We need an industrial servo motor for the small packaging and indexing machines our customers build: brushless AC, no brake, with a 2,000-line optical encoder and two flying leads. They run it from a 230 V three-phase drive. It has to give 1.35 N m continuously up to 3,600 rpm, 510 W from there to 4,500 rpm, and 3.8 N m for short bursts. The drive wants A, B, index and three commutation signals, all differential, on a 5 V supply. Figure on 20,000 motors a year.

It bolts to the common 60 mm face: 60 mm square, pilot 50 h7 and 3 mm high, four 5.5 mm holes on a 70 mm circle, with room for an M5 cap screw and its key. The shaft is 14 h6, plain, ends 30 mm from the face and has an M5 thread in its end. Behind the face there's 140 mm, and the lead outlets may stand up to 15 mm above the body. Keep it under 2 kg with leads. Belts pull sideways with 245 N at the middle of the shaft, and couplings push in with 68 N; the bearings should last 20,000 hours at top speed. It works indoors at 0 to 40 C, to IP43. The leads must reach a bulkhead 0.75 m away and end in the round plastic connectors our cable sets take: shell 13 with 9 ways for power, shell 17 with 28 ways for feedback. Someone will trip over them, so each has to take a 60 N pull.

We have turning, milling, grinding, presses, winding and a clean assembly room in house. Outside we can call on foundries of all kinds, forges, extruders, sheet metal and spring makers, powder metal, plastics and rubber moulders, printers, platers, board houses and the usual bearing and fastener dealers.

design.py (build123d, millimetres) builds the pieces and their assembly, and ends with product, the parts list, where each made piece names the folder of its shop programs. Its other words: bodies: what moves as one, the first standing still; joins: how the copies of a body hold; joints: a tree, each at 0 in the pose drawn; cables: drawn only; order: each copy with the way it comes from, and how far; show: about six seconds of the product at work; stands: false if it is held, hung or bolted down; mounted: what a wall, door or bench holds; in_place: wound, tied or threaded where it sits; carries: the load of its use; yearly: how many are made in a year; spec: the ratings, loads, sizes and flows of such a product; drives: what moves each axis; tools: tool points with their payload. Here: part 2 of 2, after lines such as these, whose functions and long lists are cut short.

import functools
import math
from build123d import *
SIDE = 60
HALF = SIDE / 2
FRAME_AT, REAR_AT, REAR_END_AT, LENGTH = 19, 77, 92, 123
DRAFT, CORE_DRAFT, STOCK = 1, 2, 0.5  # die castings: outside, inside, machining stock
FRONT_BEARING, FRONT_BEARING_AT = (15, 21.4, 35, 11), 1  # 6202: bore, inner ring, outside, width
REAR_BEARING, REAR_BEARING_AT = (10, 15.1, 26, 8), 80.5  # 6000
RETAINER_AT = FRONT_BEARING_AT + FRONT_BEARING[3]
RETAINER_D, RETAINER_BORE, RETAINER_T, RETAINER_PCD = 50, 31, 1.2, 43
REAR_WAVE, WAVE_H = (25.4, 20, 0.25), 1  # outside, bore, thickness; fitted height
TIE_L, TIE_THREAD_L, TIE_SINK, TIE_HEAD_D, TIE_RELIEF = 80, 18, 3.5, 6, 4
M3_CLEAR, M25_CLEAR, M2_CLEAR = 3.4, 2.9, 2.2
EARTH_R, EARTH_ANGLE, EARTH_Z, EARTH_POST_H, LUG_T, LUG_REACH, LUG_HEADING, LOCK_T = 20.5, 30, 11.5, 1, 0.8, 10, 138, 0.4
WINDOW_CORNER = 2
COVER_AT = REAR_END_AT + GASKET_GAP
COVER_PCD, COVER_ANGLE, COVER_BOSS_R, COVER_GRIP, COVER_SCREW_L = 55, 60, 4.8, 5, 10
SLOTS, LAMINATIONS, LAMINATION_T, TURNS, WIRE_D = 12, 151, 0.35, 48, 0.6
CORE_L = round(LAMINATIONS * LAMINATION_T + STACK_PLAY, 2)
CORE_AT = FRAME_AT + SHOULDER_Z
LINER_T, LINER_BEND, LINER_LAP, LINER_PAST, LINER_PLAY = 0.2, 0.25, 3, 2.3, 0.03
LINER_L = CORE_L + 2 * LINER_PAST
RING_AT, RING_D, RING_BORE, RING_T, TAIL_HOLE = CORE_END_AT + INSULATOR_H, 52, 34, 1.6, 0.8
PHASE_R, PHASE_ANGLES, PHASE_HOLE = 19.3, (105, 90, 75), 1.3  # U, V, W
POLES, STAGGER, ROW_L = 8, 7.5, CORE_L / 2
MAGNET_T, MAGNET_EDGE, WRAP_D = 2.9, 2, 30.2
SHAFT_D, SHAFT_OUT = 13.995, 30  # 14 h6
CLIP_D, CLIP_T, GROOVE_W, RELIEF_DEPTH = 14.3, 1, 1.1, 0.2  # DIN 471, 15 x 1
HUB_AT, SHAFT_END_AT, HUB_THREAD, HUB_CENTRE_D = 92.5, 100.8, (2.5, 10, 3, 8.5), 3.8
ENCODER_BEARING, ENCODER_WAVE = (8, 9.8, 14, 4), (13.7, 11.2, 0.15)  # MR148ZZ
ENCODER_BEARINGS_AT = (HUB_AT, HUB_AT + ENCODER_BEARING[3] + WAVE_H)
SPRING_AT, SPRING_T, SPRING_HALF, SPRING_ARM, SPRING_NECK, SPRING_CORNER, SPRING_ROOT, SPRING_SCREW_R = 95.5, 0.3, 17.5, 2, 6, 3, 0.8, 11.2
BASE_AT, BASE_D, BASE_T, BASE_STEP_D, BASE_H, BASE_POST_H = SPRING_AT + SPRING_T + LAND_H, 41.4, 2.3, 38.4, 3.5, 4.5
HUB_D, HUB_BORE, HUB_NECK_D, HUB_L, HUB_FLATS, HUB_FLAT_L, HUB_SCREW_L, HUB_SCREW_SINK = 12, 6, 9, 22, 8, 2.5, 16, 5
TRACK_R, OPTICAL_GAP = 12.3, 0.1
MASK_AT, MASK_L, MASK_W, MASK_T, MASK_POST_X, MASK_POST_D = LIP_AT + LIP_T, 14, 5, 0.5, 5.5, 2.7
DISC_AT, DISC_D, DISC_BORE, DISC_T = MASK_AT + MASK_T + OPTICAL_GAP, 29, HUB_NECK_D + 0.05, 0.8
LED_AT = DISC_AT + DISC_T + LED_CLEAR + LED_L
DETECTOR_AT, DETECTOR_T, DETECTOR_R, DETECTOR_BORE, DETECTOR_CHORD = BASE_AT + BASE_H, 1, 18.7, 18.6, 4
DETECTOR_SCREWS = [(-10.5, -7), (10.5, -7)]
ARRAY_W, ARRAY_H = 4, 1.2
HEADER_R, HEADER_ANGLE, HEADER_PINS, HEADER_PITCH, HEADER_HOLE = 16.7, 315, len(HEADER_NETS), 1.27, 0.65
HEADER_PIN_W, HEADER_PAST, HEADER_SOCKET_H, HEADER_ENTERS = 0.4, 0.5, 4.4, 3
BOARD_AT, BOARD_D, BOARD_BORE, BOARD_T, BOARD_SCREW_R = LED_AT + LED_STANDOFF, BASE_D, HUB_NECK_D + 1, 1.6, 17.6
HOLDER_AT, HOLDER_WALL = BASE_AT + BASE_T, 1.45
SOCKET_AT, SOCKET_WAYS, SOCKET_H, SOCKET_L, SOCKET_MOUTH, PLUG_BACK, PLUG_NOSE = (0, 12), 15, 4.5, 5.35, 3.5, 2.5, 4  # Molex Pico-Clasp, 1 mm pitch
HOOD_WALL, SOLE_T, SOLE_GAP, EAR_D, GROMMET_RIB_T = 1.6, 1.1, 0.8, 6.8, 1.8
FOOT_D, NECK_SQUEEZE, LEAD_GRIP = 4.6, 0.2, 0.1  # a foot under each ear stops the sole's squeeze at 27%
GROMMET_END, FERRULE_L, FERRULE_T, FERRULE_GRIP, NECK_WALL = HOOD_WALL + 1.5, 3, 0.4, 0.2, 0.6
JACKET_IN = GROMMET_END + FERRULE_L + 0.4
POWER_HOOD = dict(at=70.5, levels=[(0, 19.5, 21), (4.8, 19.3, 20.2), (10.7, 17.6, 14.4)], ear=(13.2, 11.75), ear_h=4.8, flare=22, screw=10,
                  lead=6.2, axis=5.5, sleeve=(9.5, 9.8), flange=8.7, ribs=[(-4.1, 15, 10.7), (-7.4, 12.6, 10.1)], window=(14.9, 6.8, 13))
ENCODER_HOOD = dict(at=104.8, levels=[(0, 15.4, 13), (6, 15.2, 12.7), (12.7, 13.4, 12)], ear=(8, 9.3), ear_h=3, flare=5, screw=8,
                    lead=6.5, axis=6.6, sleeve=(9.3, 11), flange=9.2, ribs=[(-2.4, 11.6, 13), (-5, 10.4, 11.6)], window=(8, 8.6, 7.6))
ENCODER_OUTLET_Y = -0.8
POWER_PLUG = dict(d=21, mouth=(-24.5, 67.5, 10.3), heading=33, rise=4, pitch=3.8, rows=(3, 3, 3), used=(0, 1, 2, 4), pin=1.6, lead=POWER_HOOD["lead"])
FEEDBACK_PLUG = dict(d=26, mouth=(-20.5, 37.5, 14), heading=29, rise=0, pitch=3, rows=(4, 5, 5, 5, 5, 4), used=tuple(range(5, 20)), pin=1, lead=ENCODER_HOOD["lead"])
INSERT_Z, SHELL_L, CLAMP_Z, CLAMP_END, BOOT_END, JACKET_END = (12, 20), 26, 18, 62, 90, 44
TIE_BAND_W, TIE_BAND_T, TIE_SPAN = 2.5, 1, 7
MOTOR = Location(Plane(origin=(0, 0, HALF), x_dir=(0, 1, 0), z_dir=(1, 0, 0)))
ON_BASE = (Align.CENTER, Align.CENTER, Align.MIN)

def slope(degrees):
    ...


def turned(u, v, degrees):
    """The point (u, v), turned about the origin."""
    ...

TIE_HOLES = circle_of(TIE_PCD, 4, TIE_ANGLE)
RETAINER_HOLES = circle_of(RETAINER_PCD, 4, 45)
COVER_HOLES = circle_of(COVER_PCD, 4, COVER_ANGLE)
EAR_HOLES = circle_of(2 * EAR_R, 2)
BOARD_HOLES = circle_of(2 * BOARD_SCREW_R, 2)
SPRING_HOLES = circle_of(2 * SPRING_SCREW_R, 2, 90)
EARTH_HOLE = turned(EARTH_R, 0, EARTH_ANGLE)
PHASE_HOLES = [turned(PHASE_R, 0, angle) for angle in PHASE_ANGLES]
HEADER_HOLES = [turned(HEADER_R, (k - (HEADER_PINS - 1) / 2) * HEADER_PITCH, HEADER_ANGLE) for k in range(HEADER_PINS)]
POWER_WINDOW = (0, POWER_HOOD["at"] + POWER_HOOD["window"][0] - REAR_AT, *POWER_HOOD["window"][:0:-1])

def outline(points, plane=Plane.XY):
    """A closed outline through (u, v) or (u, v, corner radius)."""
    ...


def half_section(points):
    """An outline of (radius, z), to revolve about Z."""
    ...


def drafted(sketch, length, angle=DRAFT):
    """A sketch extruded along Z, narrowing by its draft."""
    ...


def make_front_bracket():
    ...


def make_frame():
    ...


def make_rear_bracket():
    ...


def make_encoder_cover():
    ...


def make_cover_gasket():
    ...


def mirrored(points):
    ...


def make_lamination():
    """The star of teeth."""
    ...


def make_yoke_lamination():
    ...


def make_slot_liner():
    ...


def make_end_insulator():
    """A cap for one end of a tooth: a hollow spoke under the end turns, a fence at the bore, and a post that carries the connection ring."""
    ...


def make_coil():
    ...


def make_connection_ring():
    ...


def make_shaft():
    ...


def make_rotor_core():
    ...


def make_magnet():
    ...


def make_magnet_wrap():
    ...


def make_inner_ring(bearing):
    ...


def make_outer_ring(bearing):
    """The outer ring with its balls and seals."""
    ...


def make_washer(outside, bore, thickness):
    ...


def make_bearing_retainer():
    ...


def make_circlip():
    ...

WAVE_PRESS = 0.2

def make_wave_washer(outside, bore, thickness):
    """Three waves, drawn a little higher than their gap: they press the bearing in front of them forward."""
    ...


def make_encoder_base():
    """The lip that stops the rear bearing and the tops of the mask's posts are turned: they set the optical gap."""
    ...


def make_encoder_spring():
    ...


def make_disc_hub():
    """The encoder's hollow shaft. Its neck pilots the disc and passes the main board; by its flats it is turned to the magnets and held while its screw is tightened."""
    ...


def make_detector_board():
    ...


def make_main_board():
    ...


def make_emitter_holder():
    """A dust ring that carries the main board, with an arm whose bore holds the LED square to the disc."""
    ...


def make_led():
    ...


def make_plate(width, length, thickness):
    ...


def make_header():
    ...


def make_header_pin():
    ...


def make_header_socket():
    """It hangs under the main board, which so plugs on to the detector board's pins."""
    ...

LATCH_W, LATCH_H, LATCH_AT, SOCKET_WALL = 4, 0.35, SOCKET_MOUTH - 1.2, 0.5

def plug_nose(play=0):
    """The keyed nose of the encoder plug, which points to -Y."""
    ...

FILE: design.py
def make_encoder_socket():
    with BuildPart() as part:
        with Locations((0, SOCKET_MOUTH)):
            Box(SOCKET_WAYS + 2, SOCKET_L, SOCKET_H, align=(Align.CENTER, Align.MAX, Align.MIN))
        extrude(plug_nose(), amount=PLUG_NOSE, mode=Mode.SUBTRACT)
        # The window in which the plug latches
        with Locations((0, LATCH_AT, SOCKET_H)):
            Box(LATCH_W + 0.2, 1.6, 1, align=(Align.CENTER, Align.MAX, Align.MAX), mode=Mode.SUBTRACT)
    return part.part


def make_encoder_plug():
    top = SOCKET_H - SOCKET_WALL - 0.02
    with BuildPart() as part:
        with Locations((0, SOCKET_MOUTH, 0.1)):
            Box(SOCKET_WAYS + 2, PLUG_BACK, top - 0.1, align=(Align.CENTER, Align.MIN, Align.MIN))
        extrude(plug_nose(0.02), amount=PLUG_NOSE)
        extrude(outline([(LATCH_AT - 1.4, top), (LATCH_AT, top), (LATCH_AT, top + LATCH_H)], Plane.YZ), amount=LATCH_W / 2, both=True)
    return part.part


# ---------------------------------------------------------------- outlets and connectors

def arch(x, width, height, radius, foot=0):
    """An upright section with a rounded top, across the lead at x."""
    return outline([(-width / 2, foot), (width / 2, foot), (width / 2, height, radius), (-width / 2, height, radius)], Plane.YZ.offset(x))


def hood_body(hood, inset=0):
    """The hood's outer shape, or with inset the room inside it."""
    top = hood["levels"][-1][0]
    with BuildPart() as part:
        for z, length, width in hood["levels"]:
            front = z * slope(1.5) + inset
            with BuildSketch(Plane.XY.offset(min(z, top - inset))):
                with Locations((front, 0)):
                    RectangleRounded(length - front - inset, width - 2 * inset, 0.8 if inset else 1.6, align=(Align.MIN, Align.CENTER))
        loft(ruled=True)
        fillet(part.edges().group_by(Axis.Z)[-1], 0.5 if inset else 1.2)
    return part.part


def hood_ears(hood):
    """Two lobes for the screws, which flare into the side walls."""
    (x, y), root = hood["ear"], hood["levels"][0][2] / 2 - 1
    tip = y + EAR_D / 2
    half = lambda at: EAR_D / 2 * slope(45 - hood["flare"] / 2) + (tip - at) * slope(hood["flare"])
    side = [(x + half(root), root), (x + half(tip), tip, EAR_D / 2 - 0.2), (x - half(tip), tip, EAR_D / 2 - 0.2), (x - half(root), root)]
    return outline(side + mirrored(side))


def hood_outside(hood):
    x, y = hood["ear"]
    with BuildPart() as part:
        add(hood_body(hood))
        add(drafted(hood_ears(hood), hood["ear_h"], 1.5))
        with Locations((x, -y, hood["ear_h"]), (x, y, hood["ear_h"])):
            Cone(2.6, 2.9, 10, align=ON_BASE, mode=Mode.SUBTRACT)
    return part.part


def make_hood(hood):
    (x, y), neck, axis = hood["ear"], hood["lead"] / 2 + NECK_WALL, hood["axis"] - SOLE_GAP
    notch = [(-neck - 0.1, 0), (neck + 0.1, 0), (neck - 0.05, axis + neck, neck - 0.1), (0.05 - neck, axis + neck, neck - 0.1)]
    with BuildPart() as part:
        add(hood_outside(hood))
        add(hood_body(hood, HOOD_WALL), mode=Mode.SUBTRACT)
        extrude(outline(notch, Plane.YZ.offset(-1)), amount=HOOD_WALL + 2.2, mode=Mode.SUBTRACT)
        with Locations((x, -y, -SOLE_GAP), (x, y, -SOLE_GAP)):
            Cone(FOOT_D / 2 - 0.03, FOOT_D / 2, SOLE_GAP, align=ON_BASE)
            Cone(M25_CLEAR / 2 + 0.06, M25_CLEAR / 2, SOLE_GAP + hood["ear_h"], align=ON_BASE, mode=Mode.SUBTRACT)
    return part.part


BUSH_T, BUSH_H = 0.9, 3


def grommet_bore(hood):
    with BuildPart() as part:
        with BuildSketch(Plane.YZ.offset(GROMMET_END)):
            with Locations((0, hood["axis"])):
                Circle(hood["lead"] / 2 - LEAD_GRIP)
        extrude(amount=hood["ribs"][-1][0] - GROMMET_END)
    return part.part


def grommet_window(hood):
    """The opening through which the cores leave the sole."""
    middle, along, across = hood["window"]
    with BuildPart() as part:
        with BuildSketch(Plane.XY.offset(SOLE_T)):
            with Locations((middle, 0)):
                RectangleRounded(along - 2 * BUSH_T, across - 2 * BUSH_T, WINDOW_CORNER - BUSH_T)
        extrude(amount=-SOLE_T - BUSH_H, taper=DRAFT)
    return part.part


def make_grommet(hood):
    """A ribbed sleeve for the lead."""
    (_, length, width), (x, y), (middle, along, across) = hood["levels"][0], hood["ear"], hood["window"]
    nose, neck, (sleeve_w, sleeve_h) = hood["ribs"][-1][0], hood["lead"] / 2 + NECK_WALL + NECK_SQUEEZE, hood["sleeve"]
    with BuildPart() as collar:
        with Locations((0, 0, SOLE_GAP)):
            add(hood_body(hood, HOOD_WALL + 0.03))
        split(bisect_by=Plane.YZ.offset(GROMMET_END), keep=Keep.BOTTOM)
    with BuildPart() as part:
        with BuildSketch():
            RectangleRounded(length, width, 1.6, align=(Align.MIN, Align.CENTER))
            add(hood_ears(hood))
            with Locations((x, -y), (x, y)):
                Circle(FOOT_D / 2 + 0.1, mode=Mode.SUBTRACT)
        extrude(amount=SOLE_T)
        with BuildSketch():
            with Locations((middle, 0)):
                RectangleRounded(along, across, WINDOW_CORNER)
        extrude(amount=-BUSH_H, taper=CORE_DRAFT)
        add(grommet_window(hood), mode=Mode.SUBTRACT)
        extrude(arch(nose, sleeve_w, sleeve_h, sleeve_w / 2 - 0.25), amount=-nose)
        extrude(arch(0, 2 * neck, hood["axis"] + neck, neck - 0.05), amount=GROMMET_END)
        add(collar.part)
        for at, rib_w, rib_h in hood["ribs"]:
            extrude(arch(at, rib_w, rib_h, 3), amount=GROMMET_RIB_T)
        add(grommet_bore(hood), mode=Mode.SUBTRACT)
    return part.part


def make_ferrule(hood):
    """As crimped: its barrel is sunk into the jacket, and both mouths are flared."""
    r, grip = hood["lead"] / 2, hood["lead"] / 2 - FERRULE_GRIP
    with BuildPart() as part:
        revolve(half_section([(r, 0), (hood["flange"] / 2, 0), (hood["flange"] / 2, FERRULE_T), (r + FERRULE_T, FERRULE_T), (grip + FERRULE_T, 1), (grip + FERRULE_T, FERRULE_L - 0.6),
                              (r + FERRULE_T, FERRULE_L), (r, FERRULE_L), (grip, FERRULE_L - 0.6), (grip, 1)]), Axis.Z)
    return part.part


def make_earth_lug():
    with BuildPart() as part:
        with BuildSketch():
            Circle(2.8)
            Rectangle(LUG_REACH - 3, 3, align=(Align.MIN, Align.CENTER))
            Circle(1.6, mode=Mode.SUBTRACT)
        extrude(amount=LUG_T)
        with BuildSketch(Plane.YZ.offset(LUG_REACH)):
            with Locations((0, 1.6)):
                Circle(1.65)
                Circle(0.9, mode=Mode.SUBTRACT)
        extrude(amount=-4.5)
    return part.part


def cavities(plug):
    rows, pitch = plug["rows"], plug["pitch"]
    return [((k - (count - 1) / 2) * pitch, (row - (len(rows) - 1) / 2) * pitch) for row, count in enumerate(rows) for k in range(count)]


def pins_of(plug):
    return [cavities(plug)[k] for k in plug["used"]]


def make_connector_shell(plug):
    """Mouth at z = 0: a keyed barrel with a coarse coupling thread, a flange and the pin insert."""
    r = plug["d"] / 2
    thread = [p for z in (2, 5, 8) for p in ((r - 0.8, z), (r, z + 0.5), (r, z + 1.4), (r - 0.8, z + 1.9))]
    with BuildPart() as part:
        revolve(half_section([(0, INSERT_Z[0]), (r - 2.6, INSERT_Z[0]), (r - 2.6, 0.6), (r - 2, 0), (r - 1.1, 0), (r - 0.8, 0.3), *thread, (r - 0.8, 13), (r + 0.6, 13.5), (r + 0.6, 16),
                              (r - 1.5, 16), (r - 1.5, SHELL_L), (r - 3, SHELL_L), (r - 3, INSERT_Z[1]), (0, INSERT_Z[1])]), Axis.Z)
        for angle, key in ((90, 3), (10, 1.5), (170, 1.5), (235, 1.5), (305, 1.5)):
            with PolarLocations(r - 2.6, 1, angle):
                Box(1.6, key, INSERT_Z[0], align=ON_BASE, mode=Mode.SUBTRACT)
        with Locations(*cavities(plug)):
            Hole(plug["pin"] / 2 + 0.4)
    return part.part


def make_connector_clamp(plug):
    """The backshell: a fluted nut, a cone and a saddle clamp with two screws."""
    r, lead = plug["d"] / 2, plug["lead"] / 2
    with BuildPart() as part:
        revolve(half_section([(r - 1.5, CLAMP_Z), (r + 0.5, CLAMP_Z), (r + 1, CLAMP_Z + 1), (r + 1, 29), (r - 0.5, 31), (r - 1.5, 44), (8.5, 52), (10.5, 53), (11, 56), (9.5, 57), (11, 58),
                              (10.5, 61), (9, CLAMP_END), (lead, CLAMP_END), (lead, 54), (r - 3.2, JACKET_END), (r - 3, SHELL_L), (r - 1.5, SHELL_L)]), Axis.Z)
        with Locations((0, 0, CLAMP_Z)), PolarLocations(r + 1.5, 16):
            Cylinder(1.2, 12, align=ON_BASE, mode=Mode.SUBTRACT)
        with Locations((0, 0, 57.5)):
            Box(25, 7, 7)
        with Locations(*[Location((x, 3.5, 57.5), (-90, 0, 0)) for x in (-9.8, 9.8)]):
            Cylinder(2.4, 2.2, align=ON_BASE)
        Hole(lead)
    return part.part


def make_connector_boot(plug):
    lead = plug["lead"] / 2
    with BuildPart() as part:
        revolve(half_section([(lead, CLAMP_END), (7.5, CLAMP_END), (7, CLAMP_END + 8), (lead + 1.2, BOOT_END), (lead, BOOT_END)]), Axis.Z)
    return part.part


def make_pin(plug):
    r = plug["pin"] / 2
    with BuildPart() as part:
        revolve(half_section([(0, 3), (r, 3, r * 0.9), (r, INSERT_Z[0]), (r + 0.4, INSERT_Z[0]), (r + 0.4, INSERT_Z[1] + 2), (0, INSERT_Z[1] + 2)]), Axis.Z)
    return part.part


def make_cable_tie():
    with BuildPart() as part:
        with BuildSketch():
            SlotCenterToCenter(TIE_SPAN, ENCODER_HOOD["lead"] + 2 * TIE_BAND_T)
            SlotCenterToCenter(TIE_SPAN, ENCODER_HOOD["lead"], mode=Mode.SUBTRACT)
        extrude(amount=TIE_BAND_W / 2, both=True)
        with Locations((0, ENCODER_HOOD["lead"] / 2 + 0.1)):
            Box(4.5, 3.6, 4.5, align=(Align.CENTER, Align.MIN, Align.CENTER))
    return part.part


# ---------------------------------------------------------------- screws

def make_screw(d, length, head_d, head_h, crown, key=None):
    """crown: the radius on the head's edge; key: a hexagon socket across flats, or else a cross recess."""
    with BuildPart() as part:
        revolve(half_section([(0, -length), (0.38 * d, -length), (d / 2, 0.12 * d - length), (d / 2, 0), (head_d / 2, 0), (head_d / 2, head_h, crown), (0, head_h)]), Axis.Z)
        with BuildSketch(Plane.XY.offset(head_h)):
            if key:
                RegularPolygon(key / 2, 6, major_radius=False)
            else:
                Rectangle(d, d / 4)
                Rectangle(d / 4, d)
        extrude(amount=-0.55 * head_h, mode=Mode.SUBTRACT)
    return part.part


def make_cap_screw(length, d=3):
    head_d, key = {2.5: (4.5, 2), 3: (5.5, 2.5)}[d]
    return make_screw(d, length, head_d, d, d / 10, key=key)


def make_button_screw(length):
    return make_screw(3, length, 5.7, 1.65, 1.4, key=2)


def make_pan_screw(d, length):
    head_d, head_h = {2: (4, 1.6), 2.5: (5, 2.1)}[d]
    return make_screw(d, length, head_d, head_h, 0.55 * head_h)


# ---------------------------------------------------------------- places

def station(at, x=0, y=0, turn=0):
    return MOTOR * Pos(x, y, at) * Rot(0, 0, turn)


def in_encoder(at, x=0, y=0, turn=0):
    """The encoder stands with its light path up and its socket down."""
    return station(at, turn=180) * Pos(x, y) * Rot(0, 0, turn)


def on_tooth(k):
    return station(CORE_AT + CORE_L / 2, turn=k * 360 / SLOTS)


FLIP = Rot(180, 0, 0)
POWER_OUTLET = Location((POWER_HOOD["at"], 0, SIDE))
ENCODER_OUTLET = Location((ENCODER_HOOD["at"], ENCODER_OUTLET_Y, SIDE), (0, 0, -90))
EARTH_PLACE = station(REAR_AT + EARTH_Z, *EARTH_HOLE, LUG_HEADING) * FLIP
SOCKET_PLACE = in_encoder(BOARD_AT + BOARD_T, *SOCKET_AT)


def hood_screws(outlet, hood):
    return [outlet * Pos(hood["ear"][0], side * hood["ear"][1], SOLE_GAP + hood["ear_h"]) for side in (-1, 1)]


def ferrule_place(outlet, hood):
    return outlet * Location((GROMMET_END, 0, hood["axis"]), (0, 90, 0))


def plug_place(plug):
    way = Vector(*turned(1, 0, plug["heading"]), slope(plug["rise"]))
    return Location(Plane(origin=plug["mouth"], x_dir=(*turned(1, 0, plug["heading"] + 90), 0), z_dir=way))


POWER_RUN = [(50, 1, 66), (23, 4, 69), (5, 17, 73), (-5, 32, 72), (-12, 53, 65), (-21, 74, 52), (-40, 88, 41), (-54, 106, 31), (-53, 130, 22), (-33, 144, 15),
             (-8, 137, 6), (12, 127, 4), (41, 124, 6), (88, 147, 4), (103, 160, 12), (104, 178, 22), (96, 201, 23), (77, 210, 22), (49, 202, 23), (22, 200, 27),
             (-2, 184, 28), (-17, 164, 26), (-18, 143, 23), (-3, 128, 23), (24, 126, 22), (94, 166, 15), (97, 201, 16), (55, 223, 14), (32, 236, 10), (9, 236, 9),
             (-10, 221, 7), (-16, 189, 6), (4, 170, 6), (44, 176, 4), (73, 173, 5), (88, 155, 10), (81, 132, 17)]
FEEDBACK_RUN = [(103, 31, 64), (104, 56, 56), (104, 84, 42), (101, 116, 21), (92, 146, 20), (80, 166, 24), (68, 185, 30), (56, 201, 42), (46, 220, 47), (42, 245, 38),
                (53, 258, 19), (72, 252, 6), (88, 231, 4), (88, 211, 6), (74, 198, 12), (49, 196, 19), (28, 193, 17), (8, 195, 13), (-15, 192, 13), (-28, 178, 11),
                (-30, 156, 7), (-23, 134, 4), (-7, 119, 4), (20, 114, 4), (57, 120, 7), (103, 144, 7), (132, 121, 4), (117, 86, 6)]
TIED = [(18, FEEDBACK_RUN, 15), (16, POWER_RUN, 26)]  # a point of the power run, and the strand that is tied to it


def way_point(place, point, way):
    """A point that a cable passes and its direction there, both given in the frame of place."""
    at = (place * Pos(*point)).position
    return ["housing", [round(v, 2) for v in at], [round(v, 3) for v in ((place * Pos(*(Vector(point) + Vector(way).normalized()))).position - at)]]


def tie_place(k, other, j):
    a, b = Vector(POWER_RUN[k]), Vector(other[j])
    along, across = Vector(POWER_RUN[k + 1]) - Vector(POWER_RUN[k - 1]), (b - a).normalized()
    return Location(Plane(origin=(a + b) / 2, x_dir=across, z_dir=along - across * along.dot(across)))


def passing(point, way):
    """A point of a run; through a tie both strands lie straight and side by side."""
    for k, other, j in TIED:
        for side, tied in ((-1, POWER_RUN[k]), (1, other[j])):
            if point == Vector(tied):
                return [way_point(tie_place(k, other, j), (side * TIE_SPAN / 2, 0, z), (0, 0, 1)) for z in (-TIE_BAND_W, TIE_BAND_W)]
    return [way_point(Location(), tuple(point), way)]


def lead(outlet, hood, run, plug):
    """The jacket: through ferrule and grommet, along its run, and into the connector's clamp."""
    start = [way_point(outlet, (x, 0, hood["axis"]), (-1, 0, 0)) for x in (JACKET_IN, hood["ribs"][-1][0])]
    end = [way_point(plug_place(plug), (0, 0, z), (0, 0, -1)) for z in (BOOT_END, JACKET_END)]
    points = [Vector(start[-1][1]), *map(Vector, run), Vector(end[0][1])]
    return [*start, *[p for a, b, c in zip(points, points[1:], points[2:]) for p in passing(b, c - a)], *end]


POWER_CORE_D, SIGNAL_CORE_D = 1.5, 0.8
LOOP_TOP, LOOP_AT, LOOP_BEND, BUNDLE_BEND, CORE_PITCH = 21.3, 118.2, 2.7, 4.4, 0.95  # the signal cores' service loop


def power_cores():
    """U, V and W turn down through the rear bracket's window to the connection ring; the earth core goes to its lug."""
    y, bend, down_at = HALF + POWER_HOOD["axis"], 3 * POWER_CORE_D, REAR_AT + POWER_WINDOW[1] + 1.5
    ends = [[way_point(MOTOR, (x, y_hole, RING_AT + RING_T), (0, -0.15, -1))] for x, y_hole in PHASE_HOLES]
    ends.append([way_point(EARTH_PLACE, (x, 0, 1.6), (-1, 0, 0)) for x in (LUG_REACH, LUG_REACH - 2.5)])
    in_jacket = [(-1.6, 0), (0, 1.2), (0, -1.2), (1.6, 0)]
    for (dx, dy), across, end, colour in zip(in_jacket, (-4.2, -1.2, 1.6, 4.2), ends, ("red", "white", "black", "green")):
        through = [way_point(MOTOR, (dx, y + dy, POWER_HOOD["at"] + JACKET_IN), (0, 0, 1)),
                   way_point(MOTOR, (0.7 * across + 0.3 * dx, y + dy, down_at - bend), (0.15 * (across - dx), 0, 1)),
                   *[way_point(MOTOR, (across, height, down_at), (0, -1, 0)) for height in (y + dy - bend, HALF - BUSH_H)]]
        if colour != "green":
            through.append(way_point(MOTOR, (across, PHASE_R + bend, down_at), (0, -1, 0)))
        yield {"d": POWER_CORE_D, "finish": f"{colour} plastic", "through": through + end}


def signal_cores():
    """Seven pairs and the drain wire pass the cover's window; a loop behind the board, beside the hub, lets the cover come off with the plug in."""
    plug_at, plug_y = BOARD_AT + BOARD_T + SOCKET_H / 2, -SOCKET_AT[1] - SOCKET_MOUTH - PLUG_BACK
    up, down, back, forth = (0, 1, 0), (0, -1, 0), (0, 0, 1), (0, 0, -1)
    bend = 3 * SIGNAL_CORE_D + CORE_PITCH
    for k in range(SOCKET_WAYS):
        row, column = (k // 5 - 1) * CORE_PITCH, (k % 5 - 2) * CORE_PITCH
        x, way_x = ENCODER_OUTLET_Y - JACKET_IN - bend - row, (SOCKET_WAYS - 1) / 2 - k - SOCKET_AT[0]
        loop = [((x, LOOP_TOP + BUNDLE_BEND, ENCODER_HOOD["at"] + column), down), ((x, LOOP_TOP + column, ENCODER_HOOD["at"] + BUNDLE_BEND), back),
                ((x, LOOP_TOP + column, LOOP_AT - BUNDLE_BEND), back), *[((x, y, LOOP_AT + column), down) for y in (LOOP_TOP - BUNDLE_BEND, BOARD_BORE / 2)],
                ((way_x, plug_y, plug_at + 2 * LOOP_BEND), down), ((way_x, plug_y - LOOP_BEND, plug_at + LOOP_BEND), forth), ((way_x, plug_y, plug_at), up)]
        yield {"d": SIGNAL_CORE_D, "finish": ("blue", "white", "yellow")[k % 3] + " plastic", "through": [
            way_point(ENCODER_OUTLET, (JACKET_IN, column, ENCODER_HOOD["axis"] + row), (1, 0, 0)),
            way_point(ENCODER_OUTLET, (JACKET_IN + bend + row, column, ENCODER_HOOD["axis"] - bend), (0, 0, -1)),
            *[way_point(MOTOR, point, way) for point, way in loop]]}


def pin_cores(plug, d):
    """The stripped cores in a backshell, from the jacket's end to their pins."""
    for x, y in pins_of(plug):
        yield {"d": d, "finish": "white plastic", "through": [way_point(plug_place(plug), (0.3 * x, 0.3 * y, JACKET_END), (0, 0, -1)),
                                                              way_point(plug_place(plug), (x, y, INSERT_Z[1] + 2), (0, 0, -1))]}


if __name__ == "__main__":
    lamination, yoke, liner, insulator, coil = make_lamination(), make_yoke_lamination(), make_slot_liner(), make_end_insulator(), make_coil()
    rotor_core, magnet, cable_tie = make_rotor_core(), make_magnet(), make_cable_tie()
    tie_screw, cover_screw, retainer_screw = make_cap_screw(TIE_L), make_cap_screw(COVER_SCREW_L), make_button_screw(6)
    base_screw, short_screw, board_screw = make_cap_screw(6, 2.5), make_pan_screw(2, 4), make_pan_screw(2, 14)
    power_hood_screw, encoder_hood_screw = make_pan_screw(2.5, POWER_HOOD["screw"]), make_pan_screw(2.5, ENCODER_HOOD["screw"])
    power_pin, feedback_pin, header_pin = make_pin(POWER_PLUG), make_pin(FEEDBACK_PLUG), make_header_pin()
    small_inner_ring, small_outer_ring = make_inner_ring(ENCODER_BEARING), make_outer_ring(ENCODER_BEARING)
    detector_top = DETECTOR_AT + DETECTOR_T
    assembly = Compound(children=[
        station(0) * make_front_bracket(),  # Front bracket-1
        station(FRAME_AT) * make_frame(),  # Frame-1
        station(REAR_AT) * make_rear_bracket(),  # Rear bracket-1
        *[station(REAR_END_AT - TIE_SINK, x, y) * tie_screw for x, y in TIE_HOLES],  # Tie screw
        *[station(CORE_AT + k * LAMINATION_T) * lamination for k in range(LAMINATIONS)],  # Lamination
        *[station(CORE_AT + k * LAMINATION_T) * yoke for k in range(LAMINATIONS)],  # Yoke lamination
        *[on_tooth(k) * side * liner for k in range(SLOTS) for side in (Location(), FLIP)],  # Slot liner
        *[on_tooth(k) * end * Pos(0, 0, CORE_L / 2) * insulator for k in range(SLOTS) for end in (FLIP, Location())],  # End insulator
        *[on_tooth(k) * coil for k in range(SLOTS)],  # Stator coil
        station(RING_AT) * make_connection_ring(),  # Connection ring-1
        station(0) * make_shaft(),  # Shaft-1
        *[station(CORE_AT + row * ROW_L, turn=row * STAGGER) * rotor_core for row in range(2)],  # Rotor core
        *[station(CORE_AT + row * ROW_L, turn=row * STAGGER + k * 360 / POLES) * magnet for row in range(2) for k in range(POLES)],  # Rotor magnet
        station(CORE_AT) * make_magnet_wrap(),  # Magnet wrap-1
        station(FRONT_BEARING_AT) * make_inner_ring(FRONT_BEARING),  # Front bearing inner ring-1
        station(FRONT_BEARING_AT) * make_outer_ring(FRONT_BEARING),  # Front bearing outer ring-1
        station(FRONT_BEARING_AT - CLIP_T) * make_circlip(),  # Circlip-1
        station(RETAINER_AT) * make_bearing_retainer(),  # Bearing retainer-1
        *[station(RETAINER_AT + RETAINER_T, x, y) * retainer_screw for x, y in RETAINER_HOLES],  # Retainer screw
        station(REAR_BEARING_AT) * make_inner_ring(REAR_BEARING),  # Rear bearing inner ring-1
        station(REAR_BEARING_AT) * make_outer_ring(REAR_BEARING),  # Rear bearing outer ring-1
        station(REAR_BEARING_AT + REAR_BEARING[3] - WAVE_PRESS) * make_wave_washer(*REAR_WAVE),  # Wave washer-1
        EARTH_PLACE * make_earth_lug(),  # Earth lug-1
        EARTH_PLACE * Pos(0, 0, LUG_T) * make_washer(6, 3.2, LOCK_T),  # Earth washer-1
        EARTH_PLACE * Pos(0, 0, LUG_T + LOCK_T) * make_button_screw(5),  # Earth screw-1
        in_encoder(BASE_AT) * make_encoder_base(),  # Encoder base-1
        *[in_encoder(at) * small_inner_ring for at in ENCODER_BEARINGS_AT],  # Encoder bearing inner ring
        *[in_encoder(at) * small_outer_ring for at in ENCODER_BEARINGS_AT],  # Encoder bearing outer ring
        in_encoder(HUB_AT + ENCODER_BEARING[3] - WAVE_PRESS) * make_wave_washer(*ENCODER_WAVE),  # Encoder wave washer-1
        in_encoder(SPRING_AT) * make_encoder_spring(),  # Encoder spring-1
        *[in_encoder(SPRING_AT, x, y) * FLIP * short_screw for x, y in SPRING_HOLES],  # Spring screw
        *[station(SPRING_AT + SPRING_T, x, y) * base_screw for x, y in EAR_HOLES],  # Base screw
        in_encoder(DETECTOR_AT) * make_detector_board(),  # Detector board-1
        *[in_encoder(detector_top, x, y) * short_screw for x, y in DETECTOR_SCREWS],  # Detector screw
        in_encoder(detector_top, 0, -TRACK_R) * make_plate(ARRAY_W, ARRAY_W, ARRAY_H),  # Detector array-1
        in_encoder(MASK_AT, 0, -TRACK_R) * make_plate(MASK_L, MASK_W, MASK_T),  # Slit mask-1
        in_encoder(detector_top, turn=HEADER_ANGLE) * Pos(HEADER_R, 0) * make_header(),  # Board header-1
        *[in_encoder(DETECTOR_AT - HEADER_PAST, x, y, HEADER_ANGLE) * header_pin for x, y in HEADER_HOLES],  # Header pin
        in_encoder(HUB_AT) * make_disc_hub(),  # Disc hub-1
        in_encoder(DISC_AT) * make_washer(DISC_D, DISC_BORE, DISC_T),  # Code disc-1
        in_encoder(HUB_AT + HUB_L - HUB_SCREW_SINK) * make_cap_screw(HUB_SCREW_L),  # Hub screw-1
        in_encoder(HOLDER_AT) * make_emitter_holder(),  # Emitter holder-1
        in_encoder(LED_AT, 0, -TRACK_R) * FLIP * make_led(),  # Emitter LED-1
        in_encoder(BOARD_AT, turn=HEADER_ANGLE) * Pos(HEADER_R, 0) * make_header_socket(),  # Header socket-1
        in_encoder(BOARD_AT) * make_main_board(),  # Main board-1
        *[in_encoder(BOARD_AT + BOARD_T, x, y) * board_screw for x, y in BOARD_HOLES],  # Board screw
        SOCKET_PLACE * make_encoder_socket(),  # Encoder socket-1
        SOCKET_PLACE * make_encoder_plug(),  # Encoder plug-1
        station(REAR_END_AT) * make_cover_gasket(),  # Cover gasket-1
        station(COVER_AT) * make_encoder_cover(),  # Encoder cover-1
        *[station(COVER_AT + COVER_GRIP, x, y) * cover_screw for x, y in COVER_HOLES],  # Cover screw
        POWER_OUTLET * make_grommet(POWER_HOOD),  # Power grommet-1
        ferrule_place(POWER_OUTLET, POWER_HOOD) * make_ferrule(POWER_HOOD),  # Power ferrule-1
        POWER_OUTLET * Pos(0, 0, SOLE_GAP) * make_hood(POWER_HOOD),  # Power hood-1
        *[place * power_hood_screw for place in hood_screws(POWER_OUTLET, POWER_HOOD)],  # Power hood screw
        ENCODER_OUTLET * make_grommet(ENCODER_HOOD),  # Encoder grommet-1
        ferrule_place(ENCODER_OUTLET, ENCODER_HOOD) * make_ferrule(ENCODER_HOOD),  # Encoder ferrule-1
        ENCODER_OUTLET * Pos(0, 0, SOLE_GAP) * make_hood(ENCODER_HOOD),  # Encoder hood-1
        *[place * encoder_hood_screw for place in hood_screws(ENCODER_OUTLET, ENCODER_HOOD)],  # Encoder hood screw
        plug_place(POWER_PLUG) * make_connector_shell(POWER_PLUG),  # Power connector-1
        plug_place(POWER_PLUG) * make_connector_clamp(POWER_PLUG),  # Power backshell-1
        plug_place(POWER_PLUG) * make_connector_boot(POWER_PLUG),  # Power boot-1
        *[plug_place(POWER_PLUG) * Pos(x, y) * power_pin for x, y in pins_of(POWER_PLUG)],  # Power pin
        plug_place(FEEDBACK_PLUG) * make_connector_shell(FEEDBACK_PLUG),  # Feedback connector-1
        plug_place(FEEDBACK_PLUG) * make_connector_clamp(FEEDBACK_PLUG),  # Feedback backshell-1
        plug_place(FEEDBACK_PLUG) * make_connector_boot(FEEDBACK_PLUG),  # Feedback boot-1
        *[plug_place(FEEDBACK_PLUG) * Pos(x, y) * feedback_pin for x, y in pins_of(FEEDBACK_PLUG)],  # Feedback pin
        *[tie_place(*tied) * cable_tie for tied in TIED],  # Cable tie
    ])


def copies(name, count):
    return [f"{name}-{k + 1}" for k in range(count)]


def made(folder, material, finish, **more):
    return {"folder": folder, "material": material, "finish": finish, **more}


def bought(name, material, finish, grams, **more):
    return {"bought": name, "material": material, "finish": finish, "grams": grams, **more}


def put(names, way=None, travel=0):
    names = [names] if isinstance(names, str) else names
    return {"put": names, "from": list(way), "travel": travel} if way else {"put": names}


BACK, FRONT, UP, DOWN = (1, 0, 0), (-1, 0, 0), (0, 0, 1), (0, 0, -1)

BLACK_PAINT, BLACK_PLASTIC = "#1b1b1e paint", "#141416 plastic"
POWER_KIT = "circular plastic connector 13-9, 600 V 13 A, with 4 crimp pins, cable clamp and boot"
FEEDBACK_KIT = "circular plastic connector 17-28, 5 A, with 15 crimp pins, cable clamp and boot"
HEADER_KIT, HEADER_CONTACTS = f"stacking pin header 1 x {HEADER_PINS}, 1.27 mm, 125 C", copies("Header pin", HEADER_PINS)
SMALL_BEARING = "miniature ball bearing MR148ZZ, 8 x 14 x 4, greased for 150 C"
STAR, YOKE, MAGNETS = copies("Lamination", LAMINATIONS), copies("Yoke lamination", LAMINATIONS), copies("Rotor magnet", 2 * POLES)
COILS, LINERS, CAPS = copies("Stator coil", SLOTS), copies("Slot liner", 2 * SLOTS), copies("End insulator", 2 * SLOTS)
SMALL_INNER, SMALL_OUTER = copies("Encoder bearing inner ring", 2), copies("Encoder bearing outer ring", 2)
POWER_PARTS = ["Power connector-1", "Power backshell-1", "Power boot-1", *copies("Power pin", len(POWER_PLUG["used"]))]
FEEDBACK_PARTS = ["Feedback connector-1", "Feedback backshell-1", "Feedback boot-1", *copies("Feedback pin", len(FEEDBACK_PLUG["used"]))]

product = {
    "name": "60 mm brushless AC servo motor, 230 V, 1.35 N m, with optical encoder",
    "yearly": 20000,
    "pieces": {
        "Front bracket": made("front_bracket", "aluminium A380", "aluminium"),
        "Frame": made("frame", "aluminium 6063-T6", BLACK_PAINT),
        "Rear bracket": made("rear_bracket", "aluminium A380", BLACK_PAINT),
        "Encoder cover": made("encoder_cover", "aluminium A380", BLACK_PAINT),
        "Cover gasket": made("cover_gasket", "rubber NBR", "black rubber"),
        "Lamination": made("lamination", "electrical steel M270-35A", "steel"),
        "Yoke lamination": made("yoke_lamination", "electrical steel M270-35A", "steel"),
        "End insulator": made("end_insulator", "PPS-GF40", "#c8b48c plastic"),
        "Connection ring": made("connection_ring", "FR4", "green"),
        "Shaft": made("shaft", "steel C45", "steel"),
        "Rotor core": made("rotor_core", "sintered steel", "steel"),
        "Bearing retainer": made("bearing_retainer", "stainless spring steel 301", "stainless steel"),
        "Encoder base": made("encoder_base", "aluminium A380", "aluminium"),
        "Disc hub": made("disc_hub", "stainless steel 303", "stainless steel"),
        "Encoder spring": made("encoder_spring", "stainless spring steel 301", "stainless steel"),
        "Emitter holder": made("emitter_holder", "PBT-GF30", BLACK_PLASTIC),
        "Detector board": made("detector_board", "FR4", "green"),
        "Main board": made("main_board", "FR4", "green"),
        "Power hood": made("power_hood", "PA6-GF30 V0", BLACK_PLASTIC),
        "Encoder hood": made("encoder_hood", "PA6-GF30 V0", BLACK_PLASTIC),
        "Power grommet": made("power_grommet", "rubber NBR", "black rubber"),
        "Encoder grommet": made("encoder_grommet", "rubber NBR", "black rubber"),
        # Only the wire is bought: each coil is wound and baked on a mandrel, and is drawn as one solid
        "Stator coil": bought(f"self-bonding enamelled copper winding wire {WIRE_D} mm, class H, {TURNS} turns", "copper", "copper", 17),
        # Likewise only the film is bought, by the roll: the coil winder cuts it off, creases it and folds it round the turns
        "Slot liner": bought(f"aramid and polyester slot insulation NMN {LINER_T} mm, class H, slit to {LINER_L:g} mm", "aramid paper", "#e6dcc0 plastic", 0.3),
        "Rotor magnet": bought(f"NdFeB arc magnet N42SH, 9.5 x {MAGNET_T} x {ROW_L:g}, nickel-plated", "steel", "nickel", 4.7),
        "Magnet wrap": bought("glass-fibre banding tape in epoxy", "glass fibre", "#c9c3a0 plastic", 7),
        # Sealed both sides and greased for life; balls and seals are drawn with the outer ring
        "Front bearing inner ring": {"bought": "BEARING 6202"},
        "Front bearing outer ring": {"bought": "BEARING 6202"},
        "Rear bearing inner ring": {"bought": "BEARING 6000"},
        "Rear bearing outer ring": {"bought": "BEARING 6000"},
        "Encoder bearing inner ring": bought(SMALL_BEARING, "steel", "steel", 0.6),
        "Encoder bearing outer ring": bought(SMALL_BEARING, "steel", "steel", 1.5),
        "Encoder wave washer": bought("wave spring washer 11.2 x 13.7 x 0.15, 1.5 mm free, 10 N", "spring steel", "blackened steel", 0.06, flexible=True),
        "Circlip": bought("DIN 471 circlip 15 x 1", "spring steel", "blackened steel", 0.7, flexible=True),
        "Wave washer": bought("wave spring washer 20 x 25.4 x 0.25, 2 mm free, 40 N", "spring steel", "blackened steel", 0.4, flexible=True),
        "Earth lug": bought("crimp ring terminal M3, 1.5 mm2", "copper", "tin", 0.4),
        "Code disc": bought(f"chrome-on-glass code disc {DISC_D} x {DISC_T}, 2000 lines, index and 8-pole commutation tracks", "glass", "clear", 1.3),
        "Slit mask": bought(f"chrome-on-glass slit mask {MASK_L} x {MASK_W} x {MASK_T}, a true and a complementary window for each channel", "glass", "clear", 0.09),
        "Detector array": bought("six-channel differential photodiode array chip with comparators and LED current regulator, 5 V 10 mA, 120 C, optical DFN-12", "plastic", BLACK_PLASTIC, 0.05),
        "Emitter LED": bought("point-source infrared LED with collimating lens, TO-46, 4 mm beam within 2 degrees, 850 nm, 1.6 V 50 mA, 125 C", "steel", "nickel", 0.3),
        "Board header": bought(HEADER_KIT, "plastic", BLACK_PLASTIC, 0.03),
        "Header pin": bought(HEADER_KIT, "brass", "gold", 0.012),
        # Sockets and plug are drawn as one plastic body each, with their contacts and tails
        "Header socket": bought(f"pin socket 1 x {HEADER_PINS}, 1.27 mm, {HEADER_SOCKET_H} high, 125 C", "plastic", BLACK_PLASTIC, 0.2),
        "Power ferrule": bought(f"flanged crimp ferrule for {POWER_HOOD['lead']} mm cable", "brass", "tin", 0.3),
        "Encoder ferrule": bought(f"flanged crimp ferrule for {ENCODER_HOOD['lead']} mm cable", "brass", "tin", 0.3),
        "Earth washer": bought("DIN 6798 A serrated lock washer M3", "spring steel", "zinc steel", 0.05),
        "Encoder socket": bought("Molex Pico-Clasp header 202396-1507, 15 ways, 1 A, 105 C", "plastic", "white plastic", 0.5),
        "Encoder plug": bought("Molex Pico-Clasp latching housing with crimp contacts, 15 ways, 1 A, 105 C", "plastic", "white plastic", 0.4),
        # Every screw but the earth screw has a medium locking and sealing compound on its thread, which is not listed as a join
        "Tie screw": bought(f"motor through-bolt M3 x {TIE_L}, socket head, thread {TIE_THREAD_L} long, class 12.9", "steel", "blackened steel", 4.9,
                            threads=[{"male": True, "d": 3, "pitch": 0.5, "from": [0, 0, TIE_THREAD_L - TIE_L], "to": [0, 0, -TIE_L]}]),
        "Cover screw": {"bought": f"ISO4762 M3x{COVER_SCREW_L}"},
        "Retainer screw": {"bought": "ISO7380 M3x6"},
        "Earth screw": {"bought": "ISO7380 M3x5"},
        "Hub screw": {"bought": f"ISO4762 M3x{HUB_SCREW_L}"},
        "Base screw": {"bought": "ISO4762 M2.5x6"},
        "Spring screw": {"bought": "ISO7045 M2x4"},
        "Detector screw": {"bought": "ISO7045 M2x4"},
        "Board screw": {"bought": "ISO7045 M2x14"},
        "Power hood screw": {"bought": f"ISO7045 M2.5x{POWER_HOOD['screw']}"},
        "Encoder hood screw": {"bought": f"ISO7045 M2.5x{ENCODER_HOOD['screw']}", "finish": "blackened steel"},
        "Power connector": bought(POWER_KIT, "PA6-GF30", BLACK_PLASTIC, 6),
        "Power backshell": bought(POWER_KIT, "PA6-GF30", BLACK_PLASTIC, 12),
        "Power boot": bought(POWER_KIT, "rubber", "black rubber", 3),
        "Power pin": bought(POWER_KIT, "brass", "tin", 0.4),
        "Feedback connector": bought(FEEDBACK_KIT, "PA6-GF30", BLACK_PLASTIC, 9),
        "Feedback backshell": bought(FEEDBACK_KIT, "PA6-GF30", BLACK_PLASTIC, 15),
        "Feedback boot": bought(FEEDBACK_KIT, "rubber", "black rubber", 3),
        "Feedback pin": bought(FEEDBACK_KIT, "brass", "gold", 0.2),
        "Cable tie": bought("nylon cable tie 2.5 mm", "PA6", "white plastic", 0.2, flexible=True),
    },
    "bodies": {
        "housing": ["Front bracket-1"],
        "rotor": ["Shaft-1", *copies("Rotor core", 2), *MAGNETS, "Magnet wrap-1", "Front bearing inner ring-1", "Rear bearing inner ring-1", "Circlip-1",
                  "Disc hub-1", *SMALL_INNER, "Code disc-1", "Hub screw-1"],
    },
    "joins": [
        # Dots of epoxy between the sheets, cured in the stacking fixture
        *[[a, b, "glue"] for stack in (STAR, YOKE) for a, b in zip(stack, stack[1:])],
        *[[a, b, "press"] for a, b in zip(STAR, YOKE)],
        *[[sheet, "Frame-1", "press"] for sheet in YOKE],
        # The glue of insulators and liners is the resin that impregnates the whole winding
        *[[cap, STAR[-(k % 2)], "glue"] for k, cap in enumerate(CAPS)],
        *[[liner, COILS[k // 2], "glue"] for k, liner in enumerate(LINERS)],
        *[[COILS[k // 2], cap, "tie"] for k, cap in enumerate(CAPS)],
        *[[name, "Connection ring-1", "solder"] for name in COILS],
        *[[name, "Shaft-1", "press"] for name in (*copies("Rotor core", 2), "Front bearing inner ring-1", "Rear bearing inner ring-1")],
        *[[name, f"Rotor core-{k // POLES + 1}", "glue"] for k, name in enumerate(MAGNETS)],
        *[[name, "Magnet wrap-1", "glue"] for name in MAGNETS],
        ["Circlip-1", "Shaft-1", "snap"],
        # The encoder's outer rings are bonded while its wave washer preloads them, which leaves no play
        *[[ring, "Disc hub-1", "press"] for ring in SMALL_INNER], *[[ring, "Encoder base-1", "glue"] for ring in SMALL_OUTER],
        ["Code disc-1", "Disc hub-1", "glue"], ["Slit mask-1", "Encoder base-1", "glue"], ["Detector array-1", "Detector board-1", "solder"],
        *[[pin, "Detector board-1", "solder"] for pin in HEADER_CONTACTS], ["Header socket-1", "Main board-1", "solder"],
        ["Emitter LED-1", "Main board-1", "solder"], ["Encoder socket-1", "Main board-1", "solder"],
        ["Encoder plug-1", "Encoder socket-1", "snap"],
    ],
    "joints": [{"name": "shaft", "type": "hinge", "on": "housing", "moves": "rotor", "at": [FRONT_BEARING_AT + FRONT_BEARING[3] / 2, 0, HALF], "axis": [1, 0, 0]}],
    # The rated 1.35 N m holds to 3600 rpm; from there to 4500 rpm the rating is 510 W.
    "drives": [{"joint": "shaft", "by": [COILS[0], MAGNETS[0]], "rated": 1.35, "peak": 3.8, "speed": 4500 * 6, "brake": False}],
    "tools": [{"on": "Shaft-1", "at": [-SHAFT_OUT / 2, 0, HALF], "payload_kg": 25}],
    # Rails: 230 V three-phase PWM from the drive's 325 V bus, 2.75 A rated and 8.6 A peak; 5 V 0.25 A from the drive's feedback port.
    # Winding: the drive's inverter > power pins U, V, W > black lead, 4 x 0.75 mm2 in ETFE > connection ring > four coils in series a phase > star point.
    # Earth: power pin PE > green core > lug and screw in the rear bracket.
    # Encoder: 5 V and common > feedback pins > grey lead, 7 pairs and shield > plug > main board > header > detector array, whose regulator feeds the LED and holds its light steady.
    # A, B, Z, U, V, W: the array compares each window with its complement > header > RS-422 drivers > six pairs of the grey lead > the drive's feedback input.
    # There is no brake, fan or thermal switch; the fuses, stop button, contactor and overload trip belong to the drive.
    # A pull on a lead goes from its jacket to the crimped ferrule, the grommet's collar, the hood's wall and its two screws.
    "cables": [
        {"d": POWER_HOOD["lead"], "finish": "#202226 rubber", "through": lead(POWER_OUTLET, POWER_HOOD, POWER_RUN, POWER_PLUG)},
        {"d": ENCODER_HOOD["lead"], "finish": "#6b6558 rubber", "through": lead(ENCODER_OUTLET, ENCODER_HOOD, FEEDBACK_RUN, FEEDBACK_PLUG)},
        *power_cores(), *signal_cores(), *pin_cores(POWER_PLUG, POWER_CORE_D), *pin_cores(FEEDBACK_PLUG, SIGNAL_CORE_D),
    ],
    # Each lead is threaded through its grommet and window before the housing closes, and its connector is then built up pin by pin;
    # here the grommets follow the housings and each connector goes on whole
    "order": [
        {"group": "rotor", "steps": [
            put("Shaft-1"), put("Rotor core-1", BACK, 85), put("Rotor core-2", BACK, 60),
            *[put(name, (0, *turned(1, 0, k // POLES * STAGGER + k * 360 / POLES)), 10) for k, name in enumerate(MAGNETS)],
            {"put": ["Magnet wrap-1"], "in_place": "wound"},
            put(["Front bearing inner ring-1", "Front bearing outer ring-1"], FRONT, 45), put("Circlip-1", FRONT, 35),
            put(["Rear bearing inner ring-1", "Rear bearing outer ring-1"], BACK, 25)]},
        # Each coil is wound on two caps and two open liners, whose flaps are then folded shut
        *[{"group": f"coil {k + 1}", "steps": [put(CAPS[2 * k:2 * k + 2]), *[put(LINERS[2 * k + j], (0, *turned(0, 1 - 2 * j, k * 360 / SLOTS)), 6) for j in range(2)],
                                               {"put": [coil], "in_place": "wound"}]} for k, coil in enumerate(COILS)],
        {"group": "yoke", "steps": [put(YOKE[0]), *[put(sheet, BACK, 2) for sheet in YOKE[1:]]]},
        # The frame goes on at 150 C, down to its shoulder
        {"group": "stator", "steps": [
            put(STAR[0]), *[put(sheet, BACK, 2) for sheet in STAR[1:]],
            *[put(f"@coil {k + 1}", (0, *turned(1, 0, k * 360 / SLOTS)), 14) for k in range(SLOTS)],
            put("@yoke", FRONT, 65), put("Connection ring-1", BACK, 6), put("Frame-1", FRONT, 68)]},
        {"group": "rear end", "steps": [put("Rear bracket-1"), put("Earth lug-1", FRONT, 18), put("Earth washer-1", FRONT, 18), put("Earth screw-1", FRONT, 20), put("Wave washer-1", FRONT, 18)]},
        {"group": "detector", "steps": [put("Detector board-1"), put("Detector array-1", BACK, 4), put(["Board header-1", *HEADER_CONTACTS], BACK, 5)]},
        {"group": "board", "steps": [put("Main board-1"), put("Encoder socket-1", BACK, 4), put("Emitter LED-1", FRONT, 6), put("Header socket-1", FRONT, 6)]},
        # Under a microscope, with the hub turning in its bearings, the mask is set square to the axis and the disc's track is centred
        # to 0.005; each is then cemented with UV-curing adhesive, the mask on its posts and the disc on the hub's step and neck.
        {"group": "encoder", "steps": [
            put("Encoder base-1"), put([SMALL_INNER[1], SMALL_OUTER[1]], FRONT, 12), put("Disc hub-1", BACK, 14), put("Encoder wave washer-1", FRONT, 8), put([SMALL_INNER[0], SMALL_OUTER[0]], FRONT, 6),
            put("Encoder spring-1", FRONT, 6), put(copies("Spring screw", 2), FRONT, 8), put("@detector", BACK, 18), put(copies("Detector screw", 2), BACK, 20),
            put("Slit mask-1", BACK, 14), put("Code disc-1", BACK, 14), put("Emitter holder-1", BACK, 18), put("@board", BACK, 12), put(copies("Board screw", 2), BACK, 18)]},
        put("Front bracket-1"), put("@rotor", BACK, 55), put("Bearing retainer-1", BACK, 95), put(copies("Retainer screw", 4), BACK, 100),
        put("@stator", BACK, 90), put("@rear end", BACK, 30), put(copies("Tie screw", 4), BACK, 95),
        put("Power grommet-1", UP, 5), put("Power ferrule-1", UP, 12), put("Power hood-1", UP, 14), put(copies("Power hood screw", 2), UP, 18),
        # Commutation: with the encoder plugged in and the rotor locked by direct current, the hub is turned by its flats, through any angle,
        # until U switches, and its screw is tightened; the spring's slots then trim the rest, and the base screws are tightened.
        put("@encoder", BACK, 14), put("Encoder plug-1", DOWN, 8), put("Hub screw-1", BACK, 24), put(copies("Base screw", 2), BACK, 28),
        put("Cover gasket-1", BACK, 26), put("Encoder cover-1", BACK, 28), put(copies("Cover screw", 4), BACK, 40),
        put("Encoder grommet-1", UP, 5), put("Encoder ferrule-1", UP, 14), put("Encoder hood-1", UP, 16), put(copies("Encoder hood screw", 2), UP, 20),
        put(POWER_PARTS, UP, 40), put(FEEDBACK_PARTS, UP, 40), {"put": copies("Cable tie", len(TIED)), "in_place": "tied"},
    ],
    "show": [{"move": {"shaft": 180}, "seconds": 1}, {"move": {"shaft": 0}, "seconds": 1}, {"move": {"shaft": 90}, "seconds": 0.5},
             {"move": {"shaft": 180}, "seconds": 0.5}, {"move": {"shaft": 1440}, "seconds": 3, "steady": True}],
    "carries": [{"on": ["Shaft-1"], "newtons": 245}],
    "stands": False,
    "mounted": ["Front bracket-1"],
    "spec": {
        "grams": 1700,
        "volts": 230, "watts": 510, "ip": 43,
        "mates": [["Front bracket-1", "PCD 70"], ["Shaft-1", "M5"]],
        "loads": [{"on": "Shaft-1", "newtons": 245, "way": [0, 0, -1], "at": [-SHAFT_OUT / 2, 0, HALF]},
                  {"on": "Shaft-1", "newtons": 68, "way": [1, 0, 0], "at": [-SHAFT_OUT, 0, HALF]},
                  # A pull on each lead, as IEC 60335-1 asks of 1 to 4 kg
                  {"on": "Power ferrule-1", "newtons": 60, "way": [-1, 0, 0], "at": [POWER_HOOD["at"] + GROMMET_END, 0, SIDE + POWER_HOOD["axis"]]},
                  {"on": "Encoder ferrule-1", "newtons": 60, "way": [0, 1, 0], "at": [ENCODER_HOOD["at"], ENCODER_OUTLET_Y - GROMMET_END, SIDE + ENCODER_HOOD["axis"]]}],
    },
}
